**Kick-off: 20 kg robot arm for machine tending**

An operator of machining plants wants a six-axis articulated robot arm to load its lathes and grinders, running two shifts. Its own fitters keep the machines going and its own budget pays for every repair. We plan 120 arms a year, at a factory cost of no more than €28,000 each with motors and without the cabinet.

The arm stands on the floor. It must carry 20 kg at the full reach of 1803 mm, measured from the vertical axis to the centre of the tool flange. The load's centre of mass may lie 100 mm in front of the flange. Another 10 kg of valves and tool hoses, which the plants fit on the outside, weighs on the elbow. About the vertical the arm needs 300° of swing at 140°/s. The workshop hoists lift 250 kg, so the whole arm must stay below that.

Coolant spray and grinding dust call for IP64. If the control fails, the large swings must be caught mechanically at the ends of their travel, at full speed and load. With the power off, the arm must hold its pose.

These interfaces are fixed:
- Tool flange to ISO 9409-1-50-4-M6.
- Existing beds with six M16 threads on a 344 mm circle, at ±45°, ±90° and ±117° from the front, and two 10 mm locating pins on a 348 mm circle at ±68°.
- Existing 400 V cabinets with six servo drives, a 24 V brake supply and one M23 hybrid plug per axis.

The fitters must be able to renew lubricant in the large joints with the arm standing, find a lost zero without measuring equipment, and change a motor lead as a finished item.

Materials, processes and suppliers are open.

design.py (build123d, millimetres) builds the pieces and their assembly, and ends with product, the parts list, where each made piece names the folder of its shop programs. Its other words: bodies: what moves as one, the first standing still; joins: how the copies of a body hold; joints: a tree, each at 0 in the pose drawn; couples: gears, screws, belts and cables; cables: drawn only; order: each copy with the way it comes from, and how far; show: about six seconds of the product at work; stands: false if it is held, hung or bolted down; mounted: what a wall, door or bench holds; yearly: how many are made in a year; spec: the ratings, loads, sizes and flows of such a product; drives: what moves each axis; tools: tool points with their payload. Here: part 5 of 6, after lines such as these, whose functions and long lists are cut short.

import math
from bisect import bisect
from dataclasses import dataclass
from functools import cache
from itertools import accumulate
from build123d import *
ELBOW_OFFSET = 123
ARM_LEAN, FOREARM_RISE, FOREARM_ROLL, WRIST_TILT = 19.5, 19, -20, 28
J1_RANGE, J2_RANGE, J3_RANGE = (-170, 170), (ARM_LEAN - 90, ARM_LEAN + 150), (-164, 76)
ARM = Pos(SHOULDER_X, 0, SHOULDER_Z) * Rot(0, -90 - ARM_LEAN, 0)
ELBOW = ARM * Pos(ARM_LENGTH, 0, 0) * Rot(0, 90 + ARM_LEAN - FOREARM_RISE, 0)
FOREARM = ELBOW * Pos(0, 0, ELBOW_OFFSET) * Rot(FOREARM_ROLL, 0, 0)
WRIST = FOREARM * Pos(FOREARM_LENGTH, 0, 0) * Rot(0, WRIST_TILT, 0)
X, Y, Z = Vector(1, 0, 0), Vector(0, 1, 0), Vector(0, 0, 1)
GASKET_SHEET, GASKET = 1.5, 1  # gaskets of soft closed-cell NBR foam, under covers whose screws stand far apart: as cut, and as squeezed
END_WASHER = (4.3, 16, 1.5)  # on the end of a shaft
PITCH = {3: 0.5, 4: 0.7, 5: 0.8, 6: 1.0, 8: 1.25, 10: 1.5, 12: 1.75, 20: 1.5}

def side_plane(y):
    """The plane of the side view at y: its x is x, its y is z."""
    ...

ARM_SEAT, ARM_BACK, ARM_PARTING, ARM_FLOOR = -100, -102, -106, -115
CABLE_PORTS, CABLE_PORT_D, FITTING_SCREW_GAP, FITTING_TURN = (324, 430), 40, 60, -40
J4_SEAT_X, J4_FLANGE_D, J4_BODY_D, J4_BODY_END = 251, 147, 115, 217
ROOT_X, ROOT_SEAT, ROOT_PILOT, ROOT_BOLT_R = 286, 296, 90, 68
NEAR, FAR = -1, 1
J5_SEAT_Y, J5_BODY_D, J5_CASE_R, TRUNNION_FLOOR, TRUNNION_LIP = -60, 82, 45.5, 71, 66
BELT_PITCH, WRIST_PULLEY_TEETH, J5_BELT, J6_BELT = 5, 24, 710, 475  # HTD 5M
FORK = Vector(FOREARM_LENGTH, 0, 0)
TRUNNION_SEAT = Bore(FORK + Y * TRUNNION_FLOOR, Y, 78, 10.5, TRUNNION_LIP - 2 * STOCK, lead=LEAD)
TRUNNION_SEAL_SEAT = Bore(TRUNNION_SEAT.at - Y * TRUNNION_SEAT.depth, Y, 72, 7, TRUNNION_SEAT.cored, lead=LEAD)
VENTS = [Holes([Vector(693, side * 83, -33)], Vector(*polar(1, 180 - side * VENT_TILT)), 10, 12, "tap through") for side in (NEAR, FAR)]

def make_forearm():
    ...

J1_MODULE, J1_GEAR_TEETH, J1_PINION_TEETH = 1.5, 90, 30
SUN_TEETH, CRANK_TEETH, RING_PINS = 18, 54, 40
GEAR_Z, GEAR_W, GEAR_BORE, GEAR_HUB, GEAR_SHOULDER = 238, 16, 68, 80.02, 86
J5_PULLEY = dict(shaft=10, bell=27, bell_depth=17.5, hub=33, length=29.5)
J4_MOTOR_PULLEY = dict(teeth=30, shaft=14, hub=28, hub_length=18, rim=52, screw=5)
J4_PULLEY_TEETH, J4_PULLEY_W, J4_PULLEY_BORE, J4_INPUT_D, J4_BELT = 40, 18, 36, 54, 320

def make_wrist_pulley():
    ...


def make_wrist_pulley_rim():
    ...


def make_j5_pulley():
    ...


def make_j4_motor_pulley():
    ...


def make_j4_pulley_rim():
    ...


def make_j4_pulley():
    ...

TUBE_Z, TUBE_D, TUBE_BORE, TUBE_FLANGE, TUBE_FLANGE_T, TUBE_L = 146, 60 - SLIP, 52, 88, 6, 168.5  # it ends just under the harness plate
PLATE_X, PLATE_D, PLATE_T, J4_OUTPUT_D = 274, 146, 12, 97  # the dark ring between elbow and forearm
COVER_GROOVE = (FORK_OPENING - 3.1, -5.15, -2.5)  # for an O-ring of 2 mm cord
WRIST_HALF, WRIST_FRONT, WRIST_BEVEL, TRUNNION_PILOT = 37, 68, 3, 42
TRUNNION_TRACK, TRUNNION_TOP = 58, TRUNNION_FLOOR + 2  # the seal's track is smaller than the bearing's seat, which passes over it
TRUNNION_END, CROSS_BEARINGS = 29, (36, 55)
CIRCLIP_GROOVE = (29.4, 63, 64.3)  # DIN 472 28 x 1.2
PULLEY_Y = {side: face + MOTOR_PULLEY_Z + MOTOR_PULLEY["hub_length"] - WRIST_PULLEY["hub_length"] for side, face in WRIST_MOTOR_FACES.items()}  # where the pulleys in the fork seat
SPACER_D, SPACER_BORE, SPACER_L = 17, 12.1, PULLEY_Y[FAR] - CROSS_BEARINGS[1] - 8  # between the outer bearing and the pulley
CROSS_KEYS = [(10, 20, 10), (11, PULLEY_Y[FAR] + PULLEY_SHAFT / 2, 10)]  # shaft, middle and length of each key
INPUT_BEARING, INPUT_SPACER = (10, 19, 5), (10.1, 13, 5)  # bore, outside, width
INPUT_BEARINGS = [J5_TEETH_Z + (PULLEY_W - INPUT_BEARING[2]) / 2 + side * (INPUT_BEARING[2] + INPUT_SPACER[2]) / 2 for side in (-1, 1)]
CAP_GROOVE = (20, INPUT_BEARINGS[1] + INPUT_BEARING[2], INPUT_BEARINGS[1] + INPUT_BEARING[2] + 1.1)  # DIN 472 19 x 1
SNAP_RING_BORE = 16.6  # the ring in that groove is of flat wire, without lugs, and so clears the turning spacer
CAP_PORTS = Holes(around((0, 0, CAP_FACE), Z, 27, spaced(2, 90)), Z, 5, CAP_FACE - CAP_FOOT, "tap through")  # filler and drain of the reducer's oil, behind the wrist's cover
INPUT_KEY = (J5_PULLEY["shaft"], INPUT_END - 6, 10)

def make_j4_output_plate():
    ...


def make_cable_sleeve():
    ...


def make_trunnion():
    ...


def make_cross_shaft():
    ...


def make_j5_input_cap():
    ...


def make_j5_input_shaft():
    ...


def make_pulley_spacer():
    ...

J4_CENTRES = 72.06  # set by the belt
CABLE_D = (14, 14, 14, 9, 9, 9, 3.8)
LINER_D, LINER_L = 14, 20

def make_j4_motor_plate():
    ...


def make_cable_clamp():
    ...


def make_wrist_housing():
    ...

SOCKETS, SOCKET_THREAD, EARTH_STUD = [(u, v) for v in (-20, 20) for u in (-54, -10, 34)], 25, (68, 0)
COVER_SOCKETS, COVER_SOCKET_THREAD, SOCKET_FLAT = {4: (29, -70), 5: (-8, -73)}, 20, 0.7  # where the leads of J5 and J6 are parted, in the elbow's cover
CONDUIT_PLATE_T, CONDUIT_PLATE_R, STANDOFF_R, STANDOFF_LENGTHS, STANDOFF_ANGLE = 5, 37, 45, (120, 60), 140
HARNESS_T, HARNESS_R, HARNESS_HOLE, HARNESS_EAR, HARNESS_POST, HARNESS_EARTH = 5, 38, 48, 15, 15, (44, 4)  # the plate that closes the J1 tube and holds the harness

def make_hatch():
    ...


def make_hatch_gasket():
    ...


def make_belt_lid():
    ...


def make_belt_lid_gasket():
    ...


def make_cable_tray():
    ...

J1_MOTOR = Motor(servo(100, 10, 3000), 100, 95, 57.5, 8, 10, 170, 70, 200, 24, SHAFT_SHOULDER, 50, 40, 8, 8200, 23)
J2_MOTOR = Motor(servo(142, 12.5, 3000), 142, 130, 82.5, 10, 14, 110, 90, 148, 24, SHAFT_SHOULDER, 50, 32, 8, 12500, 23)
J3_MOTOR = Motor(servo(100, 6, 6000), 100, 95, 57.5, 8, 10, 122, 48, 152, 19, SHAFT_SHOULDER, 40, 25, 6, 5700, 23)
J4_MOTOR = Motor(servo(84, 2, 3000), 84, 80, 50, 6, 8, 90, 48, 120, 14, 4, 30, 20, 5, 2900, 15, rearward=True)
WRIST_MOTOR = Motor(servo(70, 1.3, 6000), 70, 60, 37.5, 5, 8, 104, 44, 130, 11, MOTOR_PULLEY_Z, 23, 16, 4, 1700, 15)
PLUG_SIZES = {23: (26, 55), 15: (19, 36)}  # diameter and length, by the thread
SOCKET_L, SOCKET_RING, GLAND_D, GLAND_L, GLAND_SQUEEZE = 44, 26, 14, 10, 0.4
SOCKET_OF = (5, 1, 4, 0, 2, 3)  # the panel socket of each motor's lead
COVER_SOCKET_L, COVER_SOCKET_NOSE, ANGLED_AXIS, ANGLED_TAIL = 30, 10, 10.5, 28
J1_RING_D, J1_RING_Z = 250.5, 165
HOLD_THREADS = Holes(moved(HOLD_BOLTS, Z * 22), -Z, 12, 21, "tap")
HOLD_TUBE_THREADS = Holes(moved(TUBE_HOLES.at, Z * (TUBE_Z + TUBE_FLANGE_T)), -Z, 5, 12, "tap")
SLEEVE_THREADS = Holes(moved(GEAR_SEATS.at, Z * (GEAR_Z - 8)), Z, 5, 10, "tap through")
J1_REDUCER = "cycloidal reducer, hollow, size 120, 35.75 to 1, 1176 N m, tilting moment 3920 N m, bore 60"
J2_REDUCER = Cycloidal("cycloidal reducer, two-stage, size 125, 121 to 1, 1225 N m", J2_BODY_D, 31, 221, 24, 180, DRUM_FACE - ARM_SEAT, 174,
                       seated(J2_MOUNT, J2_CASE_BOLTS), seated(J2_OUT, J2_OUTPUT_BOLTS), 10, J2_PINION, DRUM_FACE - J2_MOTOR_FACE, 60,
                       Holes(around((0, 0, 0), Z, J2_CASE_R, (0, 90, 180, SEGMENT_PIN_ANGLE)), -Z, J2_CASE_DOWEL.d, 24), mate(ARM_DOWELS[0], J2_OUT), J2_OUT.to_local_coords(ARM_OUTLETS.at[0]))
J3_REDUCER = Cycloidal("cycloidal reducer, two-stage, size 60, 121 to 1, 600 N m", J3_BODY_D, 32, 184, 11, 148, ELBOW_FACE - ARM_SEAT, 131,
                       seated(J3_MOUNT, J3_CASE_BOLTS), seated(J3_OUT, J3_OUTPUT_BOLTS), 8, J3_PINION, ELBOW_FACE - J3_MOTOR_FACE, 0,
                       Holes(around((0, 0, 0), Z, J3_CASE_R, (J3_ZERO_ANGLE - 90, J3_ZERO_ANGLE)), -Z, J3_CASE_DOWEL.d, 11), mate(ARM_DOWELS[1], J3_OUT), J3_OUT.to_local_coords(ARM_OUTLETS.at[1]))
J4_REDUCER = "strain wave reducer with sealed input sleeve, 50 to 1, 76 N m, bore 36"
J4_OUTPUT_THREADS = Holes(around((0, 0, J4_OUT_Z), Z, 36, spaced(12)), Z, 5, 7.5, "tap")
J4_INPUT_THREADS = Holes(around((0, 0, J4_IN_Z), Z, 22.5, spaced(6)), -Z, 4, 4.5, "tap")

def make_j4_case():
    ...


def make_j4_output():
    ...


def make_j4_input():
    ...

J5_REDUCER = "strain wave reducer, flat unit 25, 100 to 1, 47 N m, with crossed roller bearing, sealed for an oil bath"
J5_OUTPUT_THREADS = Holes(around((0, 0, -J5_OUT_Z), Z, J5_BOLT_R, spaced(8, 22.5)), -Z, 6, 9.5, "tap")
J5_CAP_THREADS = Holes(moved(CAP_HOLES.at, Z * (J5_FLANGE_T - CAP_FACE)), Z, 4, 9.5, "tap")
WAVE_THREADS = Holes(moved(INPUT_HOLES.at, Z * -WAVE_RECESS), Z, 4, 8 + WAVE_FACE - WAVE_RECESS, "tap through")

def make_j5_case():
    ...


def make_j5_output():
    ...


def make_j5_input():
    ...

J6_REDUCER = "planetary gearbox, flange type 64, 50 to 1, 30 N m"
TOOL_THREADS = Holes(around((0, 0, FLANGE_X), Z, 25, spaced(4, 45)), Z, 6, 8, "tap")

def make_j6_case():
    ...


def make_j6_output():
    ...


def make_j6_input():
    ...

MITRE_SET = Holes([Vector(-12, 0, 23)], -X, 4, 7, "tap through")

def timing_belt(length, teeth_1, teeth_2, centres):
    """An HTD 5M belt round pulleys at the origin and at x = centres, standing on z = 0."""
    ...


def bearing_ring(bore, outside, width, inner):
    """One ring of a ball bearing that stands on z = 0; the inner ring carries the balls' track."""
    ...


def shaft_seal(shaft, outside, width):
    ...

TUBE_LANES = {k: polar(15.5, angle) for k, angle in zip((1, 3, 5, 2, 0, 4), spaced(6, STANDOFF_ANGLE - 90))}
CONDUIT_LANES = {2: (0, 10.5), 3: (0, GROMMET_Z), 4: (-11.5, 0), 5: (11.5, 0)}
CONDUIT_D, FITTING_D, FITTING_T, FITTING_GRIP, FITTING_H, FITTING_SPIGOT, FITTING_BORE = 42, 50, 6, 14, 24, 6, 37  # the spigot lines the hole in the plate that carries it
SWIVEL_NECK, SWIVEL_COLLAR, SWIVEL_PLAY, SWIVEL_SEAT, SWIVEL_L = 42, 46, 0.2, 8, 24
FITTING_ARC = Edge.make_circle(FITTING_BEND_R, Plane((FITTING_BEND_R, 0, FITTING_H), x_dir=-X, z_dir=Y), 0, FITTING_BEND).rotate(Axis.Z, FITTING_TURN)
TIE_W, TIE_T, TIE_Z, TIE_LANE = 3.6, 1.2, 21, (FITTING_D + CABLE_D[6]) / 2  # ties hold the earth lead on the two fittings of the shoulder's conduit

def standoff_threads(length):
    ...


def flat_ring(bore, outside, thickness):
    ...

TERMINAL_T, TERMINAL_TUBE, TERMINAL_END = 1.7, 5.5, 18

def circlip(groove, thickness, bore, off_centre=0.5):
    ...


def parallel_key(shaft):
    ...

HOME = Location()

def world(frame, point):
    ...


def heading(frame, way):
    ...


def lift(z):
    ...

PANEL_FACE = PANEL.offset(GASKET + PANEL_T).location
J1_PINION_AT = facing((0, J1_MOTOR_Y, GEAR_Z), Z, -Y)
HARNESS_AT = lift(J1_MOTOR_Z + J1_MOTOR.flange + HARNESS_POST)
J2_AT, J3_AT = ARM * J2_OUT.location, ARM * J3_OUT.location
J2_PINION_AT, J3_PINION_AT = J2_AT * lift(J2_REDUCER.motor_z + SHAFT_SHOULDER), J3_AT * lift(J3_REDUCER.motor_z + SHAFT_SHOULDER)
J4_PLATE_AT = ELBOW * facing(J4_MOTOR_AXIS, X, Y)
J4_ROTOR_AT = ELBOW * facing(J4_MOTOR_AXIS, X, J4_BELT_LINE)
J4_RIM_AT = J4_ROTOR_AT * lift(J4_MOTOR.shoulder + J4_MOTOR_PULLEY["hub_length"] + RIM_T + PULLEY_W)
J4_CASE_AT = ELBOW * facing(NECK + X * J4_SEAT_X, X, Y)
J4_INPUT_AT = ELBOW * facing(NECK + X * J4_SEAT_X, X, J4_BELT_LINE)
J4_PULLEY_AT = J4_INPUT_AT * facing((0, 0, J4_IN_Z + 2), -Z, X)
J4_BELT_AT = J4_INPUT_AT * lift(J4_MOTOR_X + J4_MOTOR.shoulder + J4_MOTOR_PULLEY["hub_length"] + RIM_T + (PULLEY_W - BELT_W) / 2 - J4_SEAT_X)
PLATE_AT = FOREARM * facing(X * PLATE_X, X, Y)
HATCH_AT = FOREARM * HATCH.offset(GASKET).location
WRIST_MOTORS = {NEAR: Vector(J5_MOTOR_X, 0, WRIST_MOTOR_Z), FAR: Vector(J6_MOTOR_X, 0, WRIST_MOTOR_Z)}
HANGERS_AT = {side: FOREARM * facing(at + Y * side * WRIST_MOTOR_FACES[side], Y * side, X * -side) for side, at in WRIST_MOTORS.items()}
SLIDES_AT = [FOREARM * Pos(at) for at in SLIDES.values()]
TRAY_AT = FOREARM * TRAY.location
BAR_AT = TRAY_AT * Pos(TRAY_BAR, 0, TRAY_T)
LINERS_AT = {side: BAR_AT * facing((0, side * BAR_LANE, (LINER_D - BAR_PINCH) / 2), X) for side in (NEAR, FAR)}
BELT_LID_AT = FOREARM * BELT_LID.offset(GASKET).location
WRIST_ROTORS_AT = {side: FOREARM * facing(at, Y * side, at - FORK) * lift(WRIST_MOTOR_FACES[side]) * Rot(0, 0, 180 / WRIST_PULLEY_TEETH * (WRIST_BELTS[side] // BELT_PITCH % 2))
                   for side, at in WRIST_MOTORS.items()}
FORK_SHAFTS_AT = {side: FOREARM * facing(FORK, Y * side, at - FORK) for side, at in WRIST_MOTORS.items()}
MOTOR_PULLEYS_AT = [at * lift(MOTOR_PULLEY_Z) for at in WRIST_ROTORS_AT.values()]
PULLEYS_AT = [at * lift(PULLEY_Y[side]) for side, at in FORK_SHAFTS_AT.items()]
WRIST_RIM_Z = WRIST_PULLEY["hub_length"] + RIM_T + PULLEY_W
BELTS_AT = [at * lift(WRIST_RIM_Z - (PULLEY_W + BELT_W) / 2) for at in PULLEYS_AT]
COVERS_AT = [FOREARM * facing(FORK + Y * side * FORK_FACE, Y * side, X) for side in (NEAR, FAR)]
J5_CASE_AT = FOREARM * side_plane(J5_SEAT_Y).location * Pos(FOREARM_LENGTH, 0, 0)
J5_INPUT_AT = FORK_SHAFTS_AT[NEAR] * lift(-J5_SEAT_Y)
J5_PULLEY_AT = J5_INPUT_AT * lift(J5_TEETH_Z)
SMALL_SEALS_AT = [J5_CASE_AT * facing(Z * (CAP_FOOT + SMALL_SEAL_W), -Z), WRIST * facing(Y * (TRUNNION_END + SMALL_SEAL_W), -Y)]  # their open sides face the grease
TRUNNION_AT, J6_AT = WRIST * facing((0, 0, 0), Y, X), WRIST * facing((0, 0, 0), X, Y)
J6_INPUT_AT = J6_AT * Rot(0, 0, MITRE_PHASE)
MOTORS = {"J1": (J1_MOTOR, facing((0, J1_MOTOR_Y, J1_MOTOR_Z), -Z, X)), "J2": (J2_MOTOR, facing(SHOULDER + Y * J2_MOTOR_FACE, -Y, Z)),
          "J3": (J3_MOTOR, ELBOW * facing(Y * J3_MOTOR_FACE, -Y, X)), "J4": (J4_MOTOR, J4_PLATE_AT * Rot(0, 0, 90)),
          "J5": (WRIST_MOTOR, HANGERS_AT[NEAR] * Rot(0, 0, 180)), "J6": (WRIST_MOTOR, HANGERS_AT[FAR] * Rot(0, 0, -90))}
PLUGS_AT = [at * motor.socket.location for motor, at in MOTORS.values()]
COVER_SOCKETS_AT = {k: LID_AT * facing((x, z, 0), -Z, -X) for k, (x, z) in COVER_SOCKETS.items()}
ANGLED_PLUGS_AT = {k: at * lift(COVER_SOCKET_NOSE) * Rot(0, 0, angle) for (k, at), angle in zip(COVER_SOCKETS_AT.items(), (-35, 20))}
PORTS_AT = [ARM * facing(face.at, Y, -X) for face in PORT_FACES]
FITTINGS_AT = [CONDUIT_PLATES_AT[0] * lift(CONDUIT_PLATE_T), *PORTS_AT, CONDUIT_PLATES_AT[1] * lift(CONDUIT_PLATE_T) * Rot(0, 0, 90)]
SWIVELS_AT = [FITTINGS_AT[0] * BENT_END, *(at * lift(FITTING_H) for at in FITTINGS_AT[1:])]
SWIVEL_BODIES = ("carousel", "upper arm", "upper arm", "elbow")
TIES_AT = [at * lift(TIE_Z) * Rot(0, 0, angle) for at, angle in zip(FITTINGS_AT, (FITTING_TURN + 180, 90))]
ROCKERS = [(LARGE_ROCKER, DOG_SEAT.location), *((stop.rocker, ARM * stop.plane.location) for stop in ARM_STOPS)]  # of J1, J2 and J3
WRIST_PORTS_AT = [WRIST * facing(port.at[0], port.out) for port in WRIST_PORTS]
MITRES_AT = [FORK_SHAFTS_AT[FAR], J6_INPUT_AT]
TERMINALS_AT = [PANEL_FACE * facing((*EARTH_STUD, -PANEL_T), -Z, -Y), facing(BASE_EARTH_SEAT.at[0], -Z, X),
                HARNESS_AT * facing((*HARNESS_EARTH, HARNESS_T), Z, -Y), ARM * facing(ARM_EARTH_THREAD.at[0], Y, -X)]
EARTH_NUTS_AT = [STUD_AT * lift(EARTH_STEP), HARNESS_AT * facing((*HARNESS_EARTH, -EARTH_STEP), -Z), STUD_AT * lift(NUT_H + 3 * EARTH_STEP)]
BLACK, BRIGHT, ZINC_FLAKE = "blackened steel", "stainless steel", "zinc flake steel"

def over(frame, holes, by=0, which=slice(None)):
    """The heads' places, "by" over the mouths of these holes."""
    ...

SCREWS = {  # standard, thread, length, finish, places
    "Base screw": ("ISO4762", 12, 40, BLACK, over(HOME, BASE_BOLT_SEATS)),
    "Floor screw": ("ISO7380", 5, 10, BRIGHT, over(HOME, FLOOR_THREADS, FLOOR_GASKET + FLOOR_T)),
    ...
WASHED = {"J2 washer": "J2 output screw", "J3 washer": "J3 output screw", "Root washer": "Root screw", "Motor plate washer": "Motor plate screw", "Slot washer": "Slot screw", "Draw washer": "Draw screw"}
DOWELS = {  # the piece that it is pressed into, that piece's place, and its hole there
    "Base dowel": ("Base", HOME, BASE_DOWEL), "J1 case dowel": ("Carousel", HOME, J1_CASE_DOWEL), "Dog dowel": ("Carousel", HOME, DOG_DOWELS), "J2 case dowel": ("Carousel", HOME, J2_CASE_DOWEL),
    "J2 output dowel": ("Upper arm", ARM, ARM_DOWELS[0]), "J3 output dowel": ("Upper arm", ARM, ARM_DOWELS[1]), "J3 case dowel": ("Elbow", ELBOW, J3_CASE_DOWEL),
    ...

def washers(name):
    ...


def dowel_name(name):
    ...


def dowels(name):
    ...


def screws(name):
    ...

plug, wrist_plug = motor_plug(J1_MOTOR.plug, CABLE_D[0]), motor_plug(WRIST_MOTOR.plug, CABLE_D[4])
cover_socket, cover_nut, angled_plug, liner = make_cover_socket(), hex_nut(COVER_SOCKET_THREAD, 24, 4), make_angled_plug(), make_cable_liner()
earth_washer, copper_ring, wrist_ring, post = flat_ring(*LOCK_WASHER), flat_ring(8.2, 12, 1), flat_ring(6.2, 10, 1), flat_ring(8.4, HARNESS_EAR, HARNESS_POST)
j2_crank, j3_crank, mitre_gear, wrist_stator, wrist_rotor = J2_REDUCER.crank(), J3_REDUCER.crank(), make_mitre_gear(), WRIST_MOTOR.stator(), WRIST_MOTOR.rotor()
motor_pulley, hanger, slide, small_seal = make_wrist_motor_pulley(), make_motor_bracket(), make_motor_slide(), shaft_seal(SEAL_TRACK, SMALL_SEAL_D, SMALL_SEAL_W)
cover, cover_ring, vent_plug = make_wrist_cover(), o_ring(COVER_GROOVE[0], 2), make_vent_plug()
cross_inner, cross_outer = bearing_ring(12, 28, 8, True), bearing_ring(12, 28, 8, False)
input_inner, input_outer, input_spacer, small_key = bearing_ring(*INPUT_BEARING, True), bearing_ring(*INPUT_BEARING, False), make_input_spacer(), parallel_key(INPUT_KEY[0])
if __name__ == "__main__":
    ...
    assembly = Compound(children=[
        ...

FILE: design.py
        J4_PLATE_AT * make_j4_motor_plate(),  # J4 motor plate-1
        *screws("Motor plate screw"),  # Motor plate screw
        *washers("Motor plate washer"),  # Motor plate washer
        MOTORS["J4"][1] * J4_MOTOR.stator(),  # J4 stator-1
        J4_ROTOR_AT * J4_MOTOR.rotor(),  # J4 rotor-1
        *screws("J4 motor screw"),  # J4 motor screw
        J4_ROTOR_AT * lift(J4_MOTOR.shoulder) * make_j4_motor_pulley(),  # J4 motor pulley-1
        J4_RIM_AT * make_j4_pulley_rim(),  # J4 pulley rim-1
        *screws("J4 rim screw"),  # J4 rim screw
        J4_BELT_AT * timing_belt(J4_BELT, J4_PULLEY_TEETH, J4_MOTOR_PULLEY["teeth"], J4_CENTRES),  # J4 belt-1

        J4_PULLEY_AT * make_j4_pulley(),  # J4 pulley-1
        *screws("J4 pulley screw"),  # J4 pulley screw
        J4_INPUT_AT * make_j4_input(),  # J4 wave generator-1
        J4_CASE_AT * make_j4_case(),  # J4 case-1
        *screws("J4 case screw"),  # J4 case screw
        PLATE_AT * lift(J4_SEAT_X - PLATE_X) * make_j4_output(),  # J4 output-1
        PLATE_AT * lift(2) * make_cable_sleeve(),  # Cable sleeve-1
        PLATE_AT * make_j4_output_plate(),  # J4 output plate-1
        *screws("J4 output screw"),  # J4 output screw
        *dowels("J4 output dowel"),  # J4 output dowel
        *dowels("Root dowel"),  # Root dowel
        FOREARM * make_forearm(),  # Forearm-1
        *screws("Root screw"),  # Root screw
        *washers("Root washer"),  # Root washer
        BAR_AT * make_cable_clamp(),  # Cable clamp-1
        *screws("Cable clamp screw"),  # Cable clamp screw
        *[at * liner for at in LINERS_AT.values()],  # Cable liner
        TRAY_AT * make_cable_tray(),  # Cable tray-1
        *screws("Tray screw"),  # Tray screw
        *[at * hanger for at in HANGERS_AT.values()],  # Motor bracket
        *[at * slide for at in SLIDES_AT],  # Motor slide
        *screws("Tongue screw"),  # Tongue screw
        *screws("Draw screw"),  # Draw screw
        *washers("Draw washer"),  # Draw washer
        *washers("Slot washer"),  # Slot washer
        *screws("Slot screw"),  # Slot screw
        *[MOTORS[joint][1] * wrist_stator for joint in ("J5", "J6")],  # Wrist stator
        *[at * wrist_rotor for at in WRIST_ROTORS_AT.values()],  # Wrist rotor
        *screws("J5 motor screw"),  # J5 motor screw
        *screws("J6 motor screw"),  # J6 motor screw
        *[at * plug for at in PLUGS_AT[:3]],  # Motor plug
        *[at * wrist_plug for at in PLUGS_AT[3:]],  # Wrist plug
        *[at * motor_pulley for at in MOTOR_PULLEYS_AT],  # Wrist motor pulley
        *screws("Pulley screw"),  # Pulley screw
        PULLEYS_AT[1] * make_wrist_pulley(),  # Wrist pulley-1
        PULLEYS_AT[1] * lift(WRIST_RIM_Z) * make_wrist_pulley_rim(),  # Wrist pulley rim-1
        *screws("Rim screw"),  # Rim screw
        BELTS_AT[0] * timing_belt(J5_BELT, WRIST_PULLEY_TEETH, WRIST_PULLEY_TEETH, (WRIST_MOTORS[NEAR] - FORK).length),  # J5 belt-1
        BELTS_AT[1] * timing_belt(J6_BELT, WRIST_PULLEY_TEETH, WRIST_PULLEY_TEETH, (WRIST_MOTORS[FAR] - FORK).length),  # J6 belt-1
        J5_CASE_AT * make_j5_case(),  # J5 case-1
        J5_INPUT_AT * make_j5_input(),  # J5 wave generator-1
        J5_INPUT_AT * make_j5_input_shaft(),  # J5 input shaft-1
        *screws("Input flange screw"),  # Input flange screw
        J5_CASE_AT * make_j5_input_cap(),  # J5 input cap-1
        *screws("Input cap screw"),  # Input cap screw
        *[at * flat_ring(5.2, 9, 1) for at in over(J5_CASE_AT, CAP_PORTS)],  # Oil screw ring
        *screws("Oil screw"),  # Oil screw
        *[at * small_seal for at in SMALL_SEALS_AT],  # Shaft seal
        *[J5_CASE_AT * lift(z) * input_inner for z in INPUT_BEARINGS],  # Input bearing inner ring
        *[J5_CASE_AT * lift(z) * input_outer for z in INPUT_BEARINGS],  # Input bearing outer ring
        *[J5_INPUT_AT * lift(z + INPUT_BEARING[2]) * input_spacer for z in INPUT_BEARINGS],  # Input spacer
        J5_CASE_AT * lift(CAP_GROOVE[1]) * circlip(CAP_GROOVE[0], 1, SNAP_RING_BORE, off_centre=0),  # Input circlip-1
        J5_INPUT_AT * lift(INPUT_KEY[1]) * small_key,  # Input key-1
        J5_PULLEY_AT * make_j5_pulley(),  # J5 pulley-1
        J5_PULLEY_AT * lift(J5_PULLEY["length"]) * flat_ring(*END_WASHER),  # J5 pulley washer-1
        *screws("J5 pulley screw"),  # J5 pulley screw
        WRIST * side_plane(J5_SEAT_Y).location * make_j5_output(),  # J5 output-1
        *screws("J5 case screw"),  # J5 case screw
        *dowels("J5 case dowel"),  # J5 case dowel
        WRIST * make_wrist_housing(),  # Wrist housing-1
        *dowels("J5 output dowel"),  # J5 output dowel
        *dowels("Trunnion dowel"),  # Trunnion dowel
        *[at * wrist_ring for at in WRIST_PORTS_AT],  # Wrist grease ring
        *screws("Wrist grease screw"),  # Wrist grease screw
        *screws("J5 output screw"),  # J5 output screw
        TRUNNION_AT * make_trunnion(),  # Trunnion-1
        *screws("Trunnion screw"),  # Trunnion screw
        TRUNNION_AT * lift(TRUNNION_SEAL_SEAT.at.Y - TRUNNION_SEAL_SEAT.depth) * shaft_seal(TRUNNION_TRACK, TRUNNION_SEAL_SEAT.d, TRUNNION_SEAL_SEAT.depth),  # Trunnion seal-1
        TRUNNION_AT * lift(TRUNNION_FLOOR - 10) * bearing_ring(60, TRUNNION_SEAT.d, 10, True),  # Trunnion bearing inner ring-1
        TRUNNION_AT * lift(TRUNNION_FLOOR - 10) * bearing_ring(60, TRUNNION_SEAT.d, 10, False),  # Trunnion bearing outer ring-1
        FORK_SHAFTS_AT[FAR] * make_cross_shaft(),  # Cross shaft-1
        *[TRUNNION_AT * lift(y) * cross_inner for y in CROSS_BEARINGS],  # Cross bearing inner ring
        *[TRUNNION_AT * lift(y) * cross_outer for y in CROSS_BEARINGS],  # Cross bearing outer ring
        TRUNNION_AT * lift(CIRCLIP_GROOVE[1]) * circlip(CIRCLIP_GROOVE[0], 1.2, 24.6),  # Circlip-1
        FORK_SHAFTS_AT[FAR] * lift(PULLEY_Y[FAR] - SPACER_L) * make_pulley_spacer(),  # Pulley spacer-1
        FORK_SHAFTS_AT[FAR] * lift(CROSS_KEYS[0][1]) * small_key,  # Gear key-1
        FORK_SHAFTS_AT[FAR] * lift(CROSS_KEYS[1][1]) * parallel_key(CROSS_KEYS[1][0]),  # Pulley key-1
        *[at * mitre_gear for at in MITRES_AT],  # Mitre gear
        *screws("Mitre screw"),  # Mitre screw
        J6_INPUT_AT * make_j6_input(),  # J6 input shaft-1
        J6_AT * make_j6_case(),  # J6 case-1
        J6_AT * make_j6_output(),  # Tool flange-1
        *screws("J6 case screw"),  # J6 case screw
        *[at * cover for at in COVERS_AT],  # Wrist cover
        *[at * lift(sum(COVER_GROOVE[1:]) / 2) * cover_ring for at in COVERS_AT],  # Cover O-ring
        *screws("Near cover screw"),  # Near cover screw
        *screws("Far cover screw"),  # Far cover screw
        HATCH_AT * lift(-GASKET_SHEET) * make_hatch_gasket(),  # Hatch gasket-1
        HATCH_AT * make_hatch(),  # Hatch-1
        *screws("Hatch screw"),  # Hatch screw
        BELT_LID_AT * lift(-GASKET_SHEET) * make_belt_lid_gasket(),  # Belt lid gasket-1
        BELT_LID_AT * make_belt_lid(),  # Belt lid-1
        *screws("Belt lid screw"),  # Belt lid screw
        *screws("Blanking screw"),  # Blanking screw
        *screws("Drain screw"),  # Drain screw
        *[over(FOREARM, vent)[0] * vent_plug for vent in VENTS],  # Vent plug
    ])

# ---------------------------------------------------------------- Pieces
GREY, DARK, ANODISED, HARD_ANODISED, RUBBER, BLUE = "#aab0bc paint", "black paint", "black anodised", "dark grey anodised", "black rubber", "#1c1ca8 plastic"
IRON, CAST_ALUMINIUM, ALUMINIUM, SHEET, GEAR_STEEL = "ductile iron", "aluminium A356", "aluminium 6061-T6", "aluminium 5052-H32", "case-hardening steel 16MnCr5"
STOP_STEEL, POLYURETHANE, FOAM = ("alloy steel 42CrMo4", BLACK), ("TPU", "black plastic"), ("foam", "black foam")
MADE = {
    "Base": (IRON, DARK), "Carousel": (IRON, GREY), "Upper arm": (CAST_ALUMINIUM, GREY), "Elbow": (CAST_ALUMINIUM, GREY), "Forearm": (CAST_ALUMINIUM, GREY),
    "Centre gear": (GEAR_STEEL, "steel"), "J1 pinion": (GEAR_STEEL, "steel"), "J2 pinion": (GEAR_STEEL, "steel"), "J3 pinion": (GEAR_STEEL, "steel"),
    "Wrist pulley": (ALUMINIUM, HARD_ANODISED), "Wrist pulley rim": (ALUMINIUM, "aluminium"), "J4 motor pulley": (ALUMINIUM, HARD_ANODISED),
    "J4 pulley rim": (ALUMINIUM, "aluminium"), "J4 pulley": (ALUMINIUM, HARD_ANODISED), "Wrist motor pulley": (ALUMINIUM, HARD_ANODISED),
    "Cable tube": ("steel C45", "steel"), "Hose bush": ("acetal (POM)", "dark grey plastic"), "J4 output plate": (ALUMINIUM, ANODISED), "Cable sleeve": ("acetal (POM)", "white plastic"),
    "Wrist cover": (ALUMINIUM, ANODISED), "Trunnion": ("steel C45", "steel"), "Cross shaft": ("steel C45", "steel"),
    "Dress plate": (ALUMINIUM, ANODISED), "Clamp stand": (ALUMINIUM, GREY), "J4 carrier": (ALUMINIUM, ANODISED), "J4 motor plate": (ALUMINIUM, "aluminium"),
    "Motor bracket": (ALUMINIUM, "aluminium"), "Wrist housing": (ALUMINIUM, ANODISED),
    "Connector panel": (SHEET, DARK), "Rating plate": (SHEET, ANODISED), "Elbow cover": (SHEET, GREY), "Clamp bracket": ("mild steel S235", "zinc steel"), "Hatch": (SHEET, GREY),
    "Panel gasket": FOAM, "Elbow gasket": FOAM, "Hatch gasket": FOAM,
    "Harness plate": ("mild steel S235", "zinc steel"), "Conduit plate": ("mild steel S235", "zinc steel"), "Pulley spacer": ("steel C45", "steel"),
    "Guard segment": STOP_STEEL, "J2 segment": ("steel C45", BLACK), "Stop dog": STOP_STEEL, "Stop buffer": POLYURETHANE,
    "Floor plate": (SHEET, DARK), "Floor gasket": ("rubber NBR", RUBBER), "Motor collar": FOAM, "Motor slide": (ALUMINIUM, GREY), "Cable clamp": (ALUMINIUM, "aluminium"),
    "Stop frame": STOP_STEEL, "J3 stop dog": STOP_STEEL, "J3 stop frame": STOP_STEEL, "J3 stop buffer": POLYURETHANE, "Landing buffer": POLYURETHANE,
    "J5 pulley": (ALUMINIUM, HARD_ANODISED), "J5 input cap": (ALUMINIUM, "aluminium"), "J5 input shaft": ("steel C45", "steel"), "Input spacer": ("steel C45", "steel"),
    "Cable tray": (SHEET, "aluminium"), "Belt lid": (SHEET, GREY), "Belt lid gasket": FOAM,
}


def bought(name, finish="steel", grams=None, *holes, material="steel", threads=()):
    threads = [*threads, *(thread for group in holes for thread in group.threads())]
    return {"bought": name, "finish": finish, "material": material, **({"grams": grams} if grams else {}), **({"threads": threads} if threads else {})}


def fine_thread(male, d, pitch, start, end):
    return [{"male": male, "d": d, "pitch": pitch, "from": list(start), "to": list(end)}]


def motor_parts(name, motor):
    socket = fine_thread(False, motor.plug, 1, motor.socket.origin, motor.socket.origin - motor.socket.z_dir * 8)
    return {f"{name} stator": bought(motor.name, DARK, round(0.75 * motor.grams), threads=socket), f"{name} rotor": bought(motor.name, "steel", round(0.25 * motor.grams), motor.end_thread)}


def rubber(name, finish=RUBBER):
    return bought(name, finish, material="rubber NBR")


def bearing(name, number):
    return {f"{name} bearing {ring} ring": bought(number) for ring in ("inner", "outer")}


PIECES = {
    **{name: {"folder": name.lower().replace(" ", "_"), "material": material, "finish": finish} for name, (material, finish) in MADE.items()},
    **{name: {"bought": f"{standard} M{d}x{length}" + (" 12.9 zinc flake" if finish == ZINC_FLAKE else ""), "finish": finish} for name, (standard, d, length, finish, _) in SCREWS.items()},
    **motor_parts("J1", J1_MOTOR), **motor_parts("J2", J2_MOTOR), **motor_parts("J3", J3_MOTOR), **motor_parts("J4", J4_MOTOR), **motor_parts("Wrist", WRIST_MOTOR),
    "J1 case": bought(J1_REDUCER, "steel", 8200), "J1 hold flange": bought(J1_REDUCER, "steel", 12000, HOLD_THREADS, HOLD_TUBE_THREADS), "J1 input sleeve": bought(J1_REDUCER, "steel", 800, SLEEVE_THREADS),
    "J2 case": bought(J2_REDUCER.name, "steel", 3900), "J2 output": bought(J2_REDUCER.name, "steel", 8800, J2_REDUCER.threads), "J2 crank gear": bought(J2_REDUCER.name, "steel", 400),
    "J3 case": bought(J3_REDUCER.name, "steel", 2300), "J3 output": bought(J3_REDUCER.name, "steel", 5800, J3_REDUCER.threads), "J3 crank gear": bought(J3_REDUCER.name, "steel", 270),
    "J4 case": bought(J4_REDUCER, "steel", 3060), "J4 output": bought(J4_REDUCER, "steel", 900, J4_OUTPUT_THREADS), "J4 wave generator": bought(J4_REDUCER, "steel", 400, J4_INPUT_THREADS),
    "J5 case": bought(J5_REDUCER, "steel", 560, J5_CAP_THREADS), "J5 output": bought(J5_REDUCER, "steel", 380, J5_OUTPUT_THREADS), "J5 wave generator": bought(J5_REDUCER, "steel", 170, WAVE_THREADS),
    "J6 case": bought(J6_REDUCER, BLACK, 650), "Tool flange": bought(J6_REDUCER, BLACK, 520, TOOL_THREADS), "J6 input shaft": bought(J6_REDUCER, "steel", 290),
    "Mitre gear": bought("mitre gear, module 1.5, 20 teeth, bore 10 with keyway and M4 set screw hole, hardened", "steel", None, MITRE_SET),
    **{f"{joint} belt": bought(f"timing belt HTD {length}-5M-9", RUBBER, material="rubber") for joint, length in (("J4", J4_BELT), ("J5", J5_BELT), ("J6", J6_BELT))},
    **bearing("Gear", "ball bearing 6816 80x100x10"), **bearing("Trunnion", "sealed ball bearing 6812-2RS 60x78x10"), **bearing("Cross", "sealed ball bearing 12x28x8"),
    **bearing("Input", "sealed ball bearing 6800-2RS 10x19x5"), "Shaft seal": rubber("shaft seal DIN 3760 12x22x5", BLUE), "Arm outlet O-ring": rubber("O-ring 8x1.5"),
    "Tube seal": rubber("shaft seal DIN 3760 60x80x8", BLUE), "Trunnion seal": rubber("shaft seal 58x72x7", BLUE), "Tube V-ring": rubber("V-ring axial seal V-60S"),
    "Outlet O-ring": rubber("O-ring 10x2"), "Socket O-ring": rubber("O-ring 26x1.5"),
    "J1 O-ring": rubber("O-ring 205x2"), "J2 O-ring": rubber("O-ring 180x3"), "J3 O-ring": rubber("O-ring 146x3"), "Cover O-ring": rubber("O-ring 98x2"),
    "Tube O-ring": rubber("O-ring 56x2"), "J1 motor O-ring": rubber("O-ring 90x2"), "J2 motor O-ring": rubber("O-ring 130x2"), "J3 motor O-ring": rubber("O-ring 95x1.5"),
    "Filler ring": bought("flat sealing ring DIN 7603 20 x 24 x 1.5, copper", "copper", material="copper"), "Grease ring": bought("flat sealing ring DIN 7603 8 x 12 x 1, copper", "copper", material="copper"),
    **{name: bought("flat sealing ring DIN 7603 6 x 10 x 1, copper", "copper", material="copper") for name in ("Wrist grease ring", "Arm outlet ring")},
    "Oil screw ring": bought("flat sealing ring DIN 7603 5 x 9 x 1, copper", "copper", material="copper"),
    **{f"{name} grommet": rubber(f"split grommet with strain relief for {cables}") for name, cables in (("Harness", "six cables"), ("Cover", "one cable"))},
    **{f"Conduit {name}": bought("split swivel fitting for corrugated conduit NW 36, straight or 45 degrees, IP65, with flange, gasket and strain relief insert", "black plastic", material="PA6")
       for name in ("fitting", "elbow", "swivel")},
    "Cable liner": rubber("split rubber sleeve 9 x 14 x 20 with flared mouths"), "Gland insert": rubber("reducing insert for the gland of an M23 socket, 9 x 14 x 10"),
    "Cable tie": bought("cable tie 3.6 x 200", "black plastic", material="PA6"),
    **{name: bought(f"hexagon standoff M6 x {length}, tapped at both ends", BRIGHT, None, *standoff_threads(length), material="stainless steel")
       for name, length in zip(("Long standoff", "Standoff"), STANDOFF_LENGTHS)},
    **{name: bought(dowel_name(name)) for name in DOWELS},
    **{name: bought(f"hardened washer ISO 7092 for M{d}, 300 HV", BLACK) if (d := SCREWS[under][1]) > 6 else {"bought": f"ISO7089 M{d}", "finish": BLACK} for name, under in WASHED.items()},
    "Earth washer": bought("serrated safety washer 6.4 x 10 x 1, stainless", BRIGHT, material="stainless steel"),
    "Ring terminal": bought("bare ring terminal 6 mm2, M6", "tin", 2.1, material="copper, tinned"),
    **{name: {**bought(kind, BLACK), "flexible": True}
       for name, kind in (("Circlip", "circlip DIN 472 28x1.2"), ("Input circlip", "snap ring of flat wire 1.7 x 1, without lugs, for bore 19, groove 20 x 1.1"))},
    "J5 pulley washer": bought("large washer 4.3 x 16 x 1.5", BLACK), "Input key": bought("parallel key DIN 6885 A 3x3x10"),
    "Gear key": bought("parallel key DIN 6885 A 3x3x10"), "Pulley key": bought("parallel key DIN 6885 A 4x4x10"),
    "Filler plug": bought("screw plug DIN 908 M20x1.5", BRIGHT, threads=fine_thread(True, 20, 1.5, (0, 0, 0), (0, 0, -14))),
    "Vent plug": bought("vent plug M10 with membrane and sealing lip, IP67", "#e6e4da plastic", material="PA6", threads=fine_thread(True, VENTS[0].d, PITCH[10], (0, 0, 0), (0, 0, -8))),
    "Conduit clamp": bought("hinged clamp for corrugated conduit NW 48", "black plastic", 70, material="PA6"),
    "Clamp insert": rubber("reducing sleeve for a conduit clamp, 50 to 41"), "Harness post": bought("steel spacer sleeve 8.4x15x15", "zinc steel"),
    "Motor plug": bought("keyed hybrid motor plug M23, 630 V 30 A", "nickel", 110, material="zinc", threads=fine_thread(True, J1_MOTOR.plug, 1, (0, 0, 0), (0, 0, -7))),
    **{name: bought(f"keyed hybrid {kind} plug M15, 630 V 14 A", "nickel", 45, material="zinc", threads=fine_thread(True, WRIST_MOTOR.plug, 1, (0, 0, 0), (0, 0, -7)))
       for name, kind in (("Wrist plug", "motor"), ("Angled plug", "angled"))},
    "Panel socket": bought("keyed hybrid panel socket M23, rear mounted, with back shell and gland, 630 V 30 A", "nickel", 90, material="zinc", threads=fine_thread(True, SOCKET_THREAD, 1.5, (0, 0, 7), (0, 0, -2))),
    "Cover socket": bought("keyed hybrid panel socket M15, rear mounted, with back shell and gland, 630 V 14 A", "nickel", 40, material="zinc",
                           threads=fine_thread(True, COVER_SOCKET_THREAD, 1.5, (0, 0, COVER_SOCKET_NOSE), (0, 0, -2)) + fine_thread(False, WRIST_MOTOR.plug, 1, Z * COVER_SOCKET_NOSE, (0, 0, 2))),
    **{name: bought(f"lock nut M{d}x1.5", "nickel", material="brass", threads=fine_thread(False, d, 1.5, (0, 0, 0), (0, 0, 4))) for name, d in (("Socket nut", SOCKET_THREAD), ("Cover socket nut", COVER_SOCKET_THREAD))},
    "Earth nut": {"bought": "ISO4032 M6", "finish": BRIGHT}, "Clamp nut": {"bought": "ISO7040 M5", "finish": BRIGHT},
}
COUNTS = {"Panel socket": 6, "Socket nut": 6, "Socket O-ring": 6, "Gland insert": 3, "J2 crank gear": 3, "J3 crank gear": 3, "Motor bracket": 2, "Motor slide": 2, "Wrist stator": 2, "Wrist cover": 2,
          "Cover O-ring": 2, "Cross bearing inner ring": 2, "Cross bearing outer ring": 2, "Clamp nut": 2, "Harness post": 2, "Wrist grease ring": 2, "Cable tie": 2,
          **dict.fromkeys(("Standoff", "Long standoff", "J3 stop buffer", "Arm outlet O-ring", "Arm outlet ring", "Cover socket", "Cover socket nut", "Angled plug", "Cable liner",
                           "Input bearing inner ring", "Input bearing outer ring", "Input spacer", "Oil screw ring", "Vent plug"), 2), **{name: len(hole.at) for name, (_, _, hole) in DOWELS.items()},
          **{name: len(sizes[-1]) for name, sizes in SCREWS.items()}, **{name: len(SCREWS[under][-1]) for name, under in WASHED.items()}}


def copies(names):
    """All copies of the pieces in a list with commas. A name with a number is that one copy, one with 1:3 those from the first to the third, one with @ a group."""
    found = []
    for name in names.split(", "):
        piece, _, numbers = name.rpartition("-")
        first, _, last = numbers.partition(":")
        if not first.isdigit():
            piece, first, last = name, 1, COUNTS.get(name, 1)
        found += [name] if name[0] == "@" else [f"{piece}-{k}" for k in range(int(first), int(last or first) + 1)]
    return found


# ---------------------------------------------------------------- Bodies, joints and drives
BODIES = {
    "base": "Base",
    "J1 gear": "J1 input sleeve, Centre gear, Gear screw, Gear bearing inner ring",
    "J1 rotor": "J1 rotor, J1 pinion, J1 pinion screw",
    "carousel": "Carousel, J1 case, J1 O-ring, J1 case screw, J1 case dowel, Stop dog-1, Stop frame-1, Dog screw, Dog dowel, Stop buffer-1:2, Gear bearing outer ring, Tube seal, Filler plug, Filler ring, "
                "J1 stator, J1 motor O-ring, J1 motor screw, Motor plug-1:2, Harness post, Harness plate, Harness plate screw, Harness grommet, Harness earth screw, Ring terminal-3, "
                "Earth nut-2, Earth washer-3, Earth washer-6, Long standoff, Standoff screw-1:2, Conduit plate-1, Conduit plate screw-1:2, Conduit elbow, Fitting screw-1:2, Cable tie-1, "
                "Dress plate, Hose bush, Dress plate screw, Clamp stand, Stand screw, Conduit clamp-1:2, Clamp insert, Rim clamp screw, Stand clamp screw, "
                "J2 case, J2 O-ring, J2 case screw, J2 case dowel, J2 segment, Segment screw, Segment dowel, J2 stator, J2 motor screw, J2 motor O-ring, Grease ring-1, Grease screw-1",
    "upper arm": "Upper arm, Conduit fitting-1:2, Port screw, Arm plug, Arm blanking screw, J2 output, J2 output screw, J2 washer, J2 output dowel, J3 output, J3 output screw, J3 washer, J3 output dowel, "
                 "Ring terminal-4, Earth screw-2, Earth washer-4, Cable tie-2, Arm outlet O-ring, Arm outlet ring, Arm outlet screw, "
                 "Stop dog-2, Stop frame-2, Stop buffer-3:4, Landing buffer, J2 dog dowel, J2 dog screw, J3 stop dog, J3 stop frame, J3 stop buffer, J3 dog dowel, J3 dog screw",
    **{f"swivel {k}": f"Conduit swivel-{k}" for k in (1, 2, 3, 4)},
    **{f"{joint} crank {k}": f"{joint} crank gear-{k}" for joint in ("J2", "J3") for k in (1, 2, 3)},
    **{f"{joint} rotor": f"{joint} rotor, {joint} pinion, {joint} pinion screw" for joint in ("J2", "J3")},
    "elbow": "Elbow, J3 case, J3 O-ring, J3 case dowel, Guard segment, J3 case screw, Guard screw, Short guard screw, J3 stator, J3 motor screw, Motor plug-3, Cover socket, Cover socket nut, Angled plug, "
             "Elbow gasket, Elbow cover, Motor collar, Cover grommet, Elbow cover screw, Standoff, Standoff screw-3:4, Conduit plate-2, Conduit plate screw-3:4, Conduit fitting-3, Fitting screw-3:4, "
             "Clamp bracket, Bracket screw, Conduit clamp-3, Elbow clamp screw, J4 carrier, Carrier screw, J4 motor plate, Motor plate screw, Motor plate washer, J4 stator, J4 motor screw, Wrist plug-1, "
             "J4 belt, J4 case, J4 case screw, J4 case dowel, Clamp nut, J3 motor O-ring, Grease ring-2, Grease screw-2",
    "J4 rotor": "J4 rotor, J4 motor pulley, J4 pulley rim, J4 rim screw",
    "J4 input": "J4 wave generator, J4 pulley, J4 pulley screw",
    "forearm": "Forearm, J4 output, Cable sleeve, J4 output plate, J4 output screw, J4 output dowel, Root screw, Root washer, Root dowel, Cable clamp, Cable clamp screw, Cable liner, Cable tray, Tray screw, "
               "Motor bracket, Motor slide, Tongue screw, Slot screw, Slot washer, Draw screw, Draw washer, Blanking screw, Wrist stator, J5 motor screw, J6 motor screw, Wrist plug-2:3, J5 belt, J6 belt, "
               "J5 case, J5 case screw, J5 case dowel, Trunnion seal, Trunnion bearing outer ring, Wrist cover, Cover O-ring, Near cover screw, Far cover screw, Hatch gasket, Hatch, Hatch screw, Drain screw, "
               "J5 input cap, Input cap screw, Oil screw ring, Oil screw, Shaft seal-1, Input bearing outer ring, Input circlip, Belt lid, Belt lid gasket, Belt lid screw, Vent plug",
    "J5 rotor": "Wrist rotor-1, Wrist motor pulley-1, Pulley screw-1",
    "J5 input": "J5 wave generator, J5 input shaft, Input flange screw, Input bearing inner ring, Input spacer, Input key, J5 pulley, J5 pulley washer, J5 pulley screw",
    "J6 rotor": "Wrist rotor-2, Wrist motor pulley-2, Pulley screw-2",
    "wrist": "Wrist housing, J5 output, J5 output screw, J5 output dowel, Trunnion, Trunnion screw, Trunnion dowel, Trunnion bearing inner ring, Cross bearing outer ring, Circlip, Shaft seal-2, "
             "Wrist grease ring, Wrist grease screw, J6 case, J6 case screw",
    "cross shaft": "Cross shaft, Cross bearing inner ring, Gear key, Pulley key, Pulley spacer, Mitre gear-1, Mitre screw-1, Wrist pulley, Wrist pulley rim, Rim screw",
    "J6 input": "J6 input shaft, Mitre gear-2, Mitre screw-2",
    "flange": "Tool flange",
}


def hinge(name, on, moves, frame, axis=Z, travel=None):
    return {"name": name, "type": "hinge", "on": on, "moves": moves, "at": list(frame.position), "axis": list(heading(frame, axis)), **({"range": travel} if travel else {})}


def spindle(name, on, frame, axis=Z):
    return hinge(name, on, name, frame, axis)

JOINTS = [
    hinge("J1", "base", "carousel", lift(J1_RING_Z), Z, list(J1_RANGE)),
    hinge("J2", "carousel", "upper arm", J2_AT, -Z, list(J2_RANGE)),
    hinge("J3", "upper arm", "elbow", J3_AT, -Z, list(J3_RANGE)),
    hinge("J4", "elbow", "forearm", J4_CASE_AT, Z, [-180 - FOREARM_ROLL, 180 - FOREARM_ROLL]),
    hinge("J5", "forearm", "wrist", TRUNNION_AT, Z, [-120 - WRIST_TILT, 120 - WRIST_TILT]),
    hinge("J6", "wrist", "flange", J6_AT * lift(WRIST_FRONT), Z, [-360, 360]),
    spindle("J1 gear", "carousel", lift(GEAR_Z)), spindle("J1 rotor", "carousel", J1_PINION_AT),
    *(spindle(f"{joint} crank {k + 1}", "upper arm", at * crank, -Z) for joint, at, reducer in (("J2", J2_AT, J2_REDUCER), ("J3", J3_AT, J3_REDUCER)) for k, crank in enumerate(reducer.cranks)),
    # These two rotors run in their motors, on carousel and elbow; their turn is counted from the upper arm, which carries the crank gears
    spindle("J2 rotor", "upper arm", J2_PINION_AT, -Z), spindle("J3 rotor", "upper arm", J3_PINION_AT, -Z),
    spindle("J4 input", "elbow", J4_INPUT_AT), spindle("J4 rotor", "elbow", J4_ROTOR_AT),
    spindle("J5 input", "forearm", J5_CASE_AT, -Z), spindle("J5 rotor", "forearm", HANGERS_AT[NEAR], -Z),
    spindle("J6 input", "wrist", J6_AT * lift(40)), spindle("cross shaft", "wrist", TRUNNION_AT * lift(48)), spindle("J6 rotor", "forearm", HANGERS_AT[FAR]),
    *({**spindle(f"swivel {k + 1}", body, at), "slack": True} for k, (body, at) in enumerate(zip(SWIVEL_BODIES, SWIVELS_AT))),
]


def couple(follows, drive, between, **how):
    return {"follows": follows, "drive": drive, "between": copies(between), **how}


COUPLES = [
    couple("J1 gear", "J1", "J1 input sleeve, J1 hold flange", ratio=-35.75, unit=True),
    couple("J1 rotor", "J1 gear", "J1 pinion, Centre gear", ratio=-J1_GEAR_TEETH / J1_PINION_TEETH),
    *(couple(f"{joint} crank {k}", joint, f"{joint} crank gear-{k}, {joint} {part}", ratio=way * RING_PINS, unit=True)
      for joint, part, way in (("J2", "output", -1), ("J3", "case", 1)) for k in (1, 2, 3)),
    *(couple(f"{joint} rotor", f"{joint} crank 1", f"{joint} pinion, {joint} crank gear-1", ratio=-CRANK_TEETH / SUN_TEETH) for joint in ("J2", "J3")),
    couple("J4 input", "J4", "J4 wave generator, J4 output", ratio=-50, unit=True),
    couple("J4 rotor", "J4 input", "J4 motor pulley, J4 pulley", belt="J4 belt-1"),
    couple("J5 input", "J5", "J5 wave generator, J5 output", ratio=-100, unit=True),
    couple("J5 rotor", "J5 input", "Wrist motor pulley-1, J5 pulley", belt="J5 belt-1"),
    couple("J6 input", "J6", "J6 input shaft, Tool flange", ratio=50, unit=True),
    couple("cross shaft", "J6 input", "Mitre gear-1, Mitre gear-2", ratio=-1),
    # The J6 belt lies in the forearm, so that the J6 rotor also turns once with each turn of J5, which the controller takes out
    couple("J6 rotor", "cross shaft", "Wrist motor pulley-2, Wrist pulley", belt="J6 belt-1"),
]


def drive(joint, by, rated, peak, speed, **more):
    return {"joint": joint, "by": copies(by), "rated": rated, "peak": peak, "speed": speed, "brake": True, **more}


# The peaks are the reducers' limits. With the full load stretched out, the controller keeps J2 to 5 and J3 to 10 rad/s2, so that the
# main bearings of J1 and J4 stay under their tilting moments of 3920 and 580 N m. J1's is worst, 3200 N m, when the arm also carries its 10 kg,
# stands 30 degrees above level and swings at J1's full speed.
DRIVES = [drive("J1", "J1 stator, J1 rotor", 900, 2400, 165), drive("J2", "J2 stator, J2 rotor", 1225, 3000, 148), drive("J3", "J3 stator, J3 rotor", 580, 1450, 180),
          drive("J4", "J4 stator, J4 rotor", 76, 216, 270), drive("J5", "Wrist stator-1, Wrist rotor-1", 47, 110, 350), drive("J6", "Wrist stator-2, Wrist rotor-2", 30, 64, 550, **{"with": "J5"})]


# ---------------------------------------------------------------- Cables
HEAVY_BEND, LIGHT_BEND, EARTH_BEND, BUNDLE_BEND, CONDUIT_BEND = 45.5, 29, 12.5, 62, 132  # radii, all over three diameters
PLUG_BODIES = ("carousel", "carousel", "elbow", "elbow", "forearm", "forearm")
NECK_LANE, NECK_WAVE = 5, ((-42, 88), (-12, 146), (45, 174), (104, 178), (150, ELBOW_OFFSET), (190, ELBOW_OFFSET))  # the wrist leads' spare length lies under the elbow's roof


def via(body, frame, point, way):
    return body, world(frame, point), heading(frame, way).normalized()


def run(body, frame, bend, *corners):
    """Straight from corner to corner, with bends of that radius."""
    corners = [Vector(p) for p in corners]
    ways = [(b - a).normalized() for a, b in zip(corners, corners[1:])]
    line = [via(body, frame, corners[0], ways[0])]
    for corner, a, b in zip(corners[1:], ways, ways[1:]):
        reach, steps = bend * math.tan(math.radians(a.get_angle(b) / 2)), math.ceil(a.get_angle(b) / 24)
        arc = Edge.make_tangent_arc(corner - a * reach, a, corner + b * reach)
        line += [via(body, frame, arc @ (k / steps), arc % (k / steps)) for k in range(steps + 1)]
    return [*line, via(body, frame, corners[-1], ways[-1])]


def backward(line):
    return [(body, at, -way) for body, at, way in line[::-1]]


def beside(line, frame, lane):
    """One cable of a bundle. It starts in that lane of the frame, and follows the centre line without twist."""
    offset, before, places = heading(frame, (*lane, 0)), line[0][2], []
    for body, at, way in line:
        offset, before = offset - (before + way) * (offset.dot(way) / (1 + before.dot(way))), way
        places.append((body, at + offset, way))
    return places


def between(line, frame, lane, last_frame, last_lane):
    """The same, wound evenly round the centre line so that it arrives in a lane of the last frame."""
    places, lengths = beside(line, frame, lane), [0, *accumulate((b[1] - a[1]).length for a, b in zip(line, line[1:]))]
    turn = (places[-1][1] - line[-1][1]).get_signed_angle(heading(last_frame, (*last_lane, 0)), line[-1][2])
    return [(body, middle + (at - middle).rotate(Axis((0, 0, 0), way), turn * length / lengths[-1]), way) for (body, at, way), (_, middle, _), length in zip(places, line, lengths)]


def gripped(body, frame, lane, *heights):
    return [via(body, frame, (*lane, z), Z * (heights[1] - heights[0])) for z in heights]


def cable(d, finish, line):
    return {"d": d, "finish": finish, "through": [[body, list(at), list(way)] for body, at, way in line]}


def conduit_loop(first, reach, corners, back, last):
    """From the seat of one swivel to that of another; it leaves them straight for "reach" and "back"."""
    on = lambda k, z: world(ARM.inverse() * SWIVELS_AT[k], Z * z)
    line = run("upper arm", ARM, CONDUIT_BEND, on(first, SWIVEL_SEAT), on(first, reach), *corners, on(last, back), on(last, SWIVEL_L))
    return [*line[:-1], *gripped(SWIVEL_BODIES[last], SWIVELS_AT[last], (0, 0), SWIVEL_L, SWIVEL_SEAT)]


# Centre lines. The spare turn in the base and the length of the tube take up J1's twist. Over the whole range of its joint, each conduit hangs clear of the links, the motors and itself.
# The conduits turn in their swivels; the leads in them are laid straight at the middle of that range, and so twist by 120 degrees each way in 1.1 and 0.8 m.
SPARE_TURN = run("base", HOME, BUNDLE_BEND, (0, 0, TUBE_Z + 4), (0, 0, 120), (-116, 15, 22), (-22, -101, 31), (54, -112, 62), (137, 25, 38), (19, 133, 43), (-54, 59, 62))
LOW_PORT, HIGH_PORT = CABLE_PORTS
SHOULDER_LOOP = conduit_loop(1, 78, [(556, 403, 262), (139, 365, 240), (206, 209, 176)], 128, 0)
SHOULDER_WAY = [*SHOULDER_LOOP, *(via("carousel", FITTINGS_AT[0], FITTING_ARC @ t, -(FITTING_ARC % t)) for t in (1, 0.5, 0))]
ARM_TURN = run("upper arm", ARM, (HIGH_PORT - LOW_PORT) / 2 - 1, (LOW_PORT, ARM_SEAT, 0), (LOW_PORT, -180, 0), (HIGH_PORT, -180, 0), (HIGH_PORT, ARM_SEAT, 0))
ELBOW_LOOP = conduit_loop(2, 89, [(449, 159, 169), (448, 582, 523)], 101, 3)


def plug_tail(k, frame, back=0):
    """The point so far behind the tail of a motor's plug."""
    return world(frame.inverse() * PLUGS_AT[k], Z * (PLUG_SIZES[list(MOTORS.values())[k][0].plug][1] + back))


def into_plug(k):
    return via(PLUG_BODIES[k], HOME, plug_tail(k, HOME, -10), heading(PLUGS_AT[k], -Z))


def base_lead(k, *way):
    """From its socket round the spare turn, up the tube, through the grommet and along that way."""
    start = [via("base", PANEL_FACE, (*SOCKETS[SOCKET_OF[k]], z), -Z) for z in (GLAND_L - SOCKET_L, -SOCKET_L)]
    return cable(CABLE_D[k], "orange rubber", [*start, *backward(beside(SPARE_TURN, HOME, TUBE_LANES[k])), via("carousel", HARNESS_AT, (*TUBE_LANES[k], -2), Z), *way])


def on_carousel(k, rise, back, *corners):
    top = HARNESS_AT.position.Z + HARNESS_T + 2
    return [*run("carousel", HOME, HEAVY_BEND, (*TUBE_LANES[k], top), (*TUBE_LANES[k], top + rise), *corners, plug_tail(k, HOME, back), plug_tail(k, HOME)), into_plug(k)]


def to_elbow(k, bend, drop, *corners):
    """Through the shoulder's conduit, the arm's hollow and the elbow's conduit; each of the four fittings grips it. Under the last it drops, and goes round these corners."""
    leaving = CONDUIT_LANES[k]
    entering = (-leaving[0], leaving[1])
    out = world(ELBOW.inverse() * FITTINGS_AT[3], (*entering, -FITTING_SPIGOT))
    return [*gripped("carousel", HARNESS_AT, TUBE_LANES[k], HARNESS_T + 2, HARNESS_T + 60), *gripped("carousel", FITTINGS_AT[0], leaving, -FITTING_SPIGOT, FITTING_GRIP),
            *backward(between(SHOULDER_WAY, PORTS_AT[0], entering, FITTINGS_AT[0], leaving)), *beside(ARM_TURN, PORTS_AT[0], entering),
            *between(ELBOW_LOOP, PORTS_AT[1], leaving, FITTINGS_AT[3], entering), *run("elbow", ELBOW, bend, out, out - Y * drop, *corners)]


def to_cover(k, back, *corners):
    """The leads of J5 and J6 end in angled plugs on the elbow's cover."""
    tail = lambda more: world(ELBOW.inverse() * ANGLED_PLUGS_AT[k], (ANGLED_TAIL + more, 0, ANGLED_AXIS))
    y = tail(0).Y
    return to_elbow(k, LIGHT_BEND, world(ELBOW.inverse(), FITTINGS_AT[3].position).Y - FITTING_SPIGOT - y, *((x, y, z) for x, z in corners), tail(back), tail(-10))


def wrist_lead(k, side, sweep, *corners):
    """From its socket in the cover round the J3 motor, down the neck and the forearm to the clamp, and back to its motor. It twists with J4 between socket and clamp."""
    (x, z), mouth = COVER_SOCKETS[k], world(ELBOW.inverse() * COVER_SOCKETS_AT[k], Z * (10 - COVER_SOCKET_L))
    clamp = lambda along: world(FOREARM.inverse() * LINERS_AT[side], Z * along)
    return cable(CABLE_D[k], "orange rubber", [*run("elbow", ELBOW, LIGHT_BEND, mouth, (x, sweep[0][1], z), *sweep, *((x, side * NECK_LANE, z) for x, z in NECK_WAVE)),
                                               *run("forearm", FOREARM, LIGHT_BEND, (ROOT_SEAT, side * NECK_LANE, 0), (ROOT_SEAT + 40, side * NECK_LANE, 0), clamp(-30), clamp(LINER_L / 2 + LIGHT_BEND),
                                                    *corners, plug_tail(k, FOREARM, LIGHT_BEND + 1), plug_tail(k, FOREARM)), into_plug(k)])


def terminal_tail(k, frame, back=0):
    return world(frame.inverse() * TERMINALS_AT[k], (TERMINAL_END + back, 0, TERMINAL_TUBE / 2))


def tied(body, tie, terminal, back, *corners):
    """The earth lead's way down a fitting, under its tie, and out to a terminal."""
    at = TIES_AT[tie]
    return run(body, at, EARTH_BEND, (TIE_LANE, 0, 0), (TIE_LANE, 0, corners[0][2]), *corners, terminal_tail(terminal, at, back), terminal_tail(terminal, at))


CABLES = [
    base_lead(0, *on_carousel(0, 20, 26, (28, -49, 394), (56, -37, 429))),
    base_lead(1, *on_carousel(1, 24, 44, (56, 45, 389), (65, 90, 428))),
    base_lead(2, *to_elbow(2, HEAVY_BEND, 40, (-103, 71, 68), (-75, 83, 112), plug_tail(2, ELBOW, 50), plug_tail(2, ELBOW)), into_plug(2)),
    base_lead(3, *to_elbow(3, LIGHT_BEND, 107, (-60, 19, 54), plug_tail(3, ELBOW, 64), plug_tail(3, ELBOW)), into_plug(3)),
    base_lead(4, *to_cover(4, 14, (-83.5, -52), (-52, -86))),
    base_lead(5, *to_cover(5, 21.5)),
    wrist_lead(4, NEAR, [(-30, -6, -76), (-76, -6, -32), (-76, -6, 24)], (722, -65, -38), (640, -62, -28), (560, -56, -27), (491, -50, -42)),
    wrist_lead(5, FAR, [(-62, 5, -56), (-76, 5, -8), (-72, 5, 32)], (722, 65, -38), (640, 62, -28), (565, 52, -6)),
    # The two corrugated conduits, NW 36, of a polyurethane that bears bends of 90 in motion.
    cable(CONDUIT_D, "black plastic", SHOULDER_LOOP),
    cable(CONDUIT_D, "black plastic", ELBOW_LOOP),
    # The two earth leads of 6 mm2; the second follows the shoulder's conduit in loose loops of tape, in which the conduit turns.
    cable(CABLE_D[6], "#9ab020 plastic", run("base", HOME, EARTH_BEND, terminal_tail(0, HOME), terminal_tail(0, HOME, 17), (-140, -80, 50), (-100, -80, 112), (-34, -36, 116),
                                             terminal_tail(1, HOME, 15), terminal_tail(1, HOME))),
    cable(CABLE_D[6], "#9ab020 plastic", [*backward(tied("upper arm", 1, 3, 16, (60, 0, -14), (60, -49, -17))),
                                          *between(SHOULDER_WAY, TIES_AT[1], (TIE_LANE, 0), TIES_AT[0], (TIE_LANE, 0))[1:-1],
                                          *tied("carousel", 0, 2, 34, (54, 0, -14), (60, 0, -80))]),
]


# ---------------------------------------------------------------- Order of assembly
def put(names, frame=None, way=Z, travel=60, **more):
    return {"put": copies(names), **({"from": list(heading(frame, way)), "travel": travel} if frame else {}), **more}


def steer(names, frame, *moves, **more):
    """Several straight moves, from its place outward."""
    return {"put": copies(names), "path": [list(heading(frame, move)) for move in moves], **more}


def drive_in(names, travel=None):
    """Screws go in along their own axis."""
    name, _, first = copies(names)[0].rpartition("-")
    _, _, length, _, places = SCREWS[name]
    return put(names, places[int(first) - 1], Z, travel or length + 40)


def lay_under(names, travel=40):
    name, _, first = copies(names)[0].rpartition("-")
    return put(names, SCREWS[WASHED[name]][-1][int(first) - 1], Z, travel)


def pin(name, travel=40):
    _, frame, hole = DOWELS[name]
    return put(name, frame, hole.out, travel)


def group(name, *steps):
    return {"group": name, "steps": list(steps)}


def end_stop(k, dog, frame, buffers, pins, screw_names, *more):
    """The dog goes onto its pin, and the frame, with its buffers glued in, over both."""
    at = ROCKERS[k][1]
    return [pin(pins), put(dog, at), group(f"J{k + 1} stop", put(frame), put(buffers, at), *more), put(f"@J{k + 1} stop", at), drive_in(screw_names)]


def earthed(k, screw_name, travel=60):
    """A ring terminal, its washer and its screw."""
    return [put(f"Ring terminal-{k}", TERMINALS_AT[k - 1], Z, travel), put(f"Earth washer-{k}", TERMINALS_AT[k - 1], Z, travel), drive_in(screw_name, travel)]


def earth_nut_on(k, *washer_numbers):
    return [*(put(f"Earth washer-{n}", EARTH_NUTS_AT[k - 1], Z, 30) for n in washer_numbers), put(f"Earth nut-{k}", EARTH_NUTS_AT[k - 1], Z, 30)]
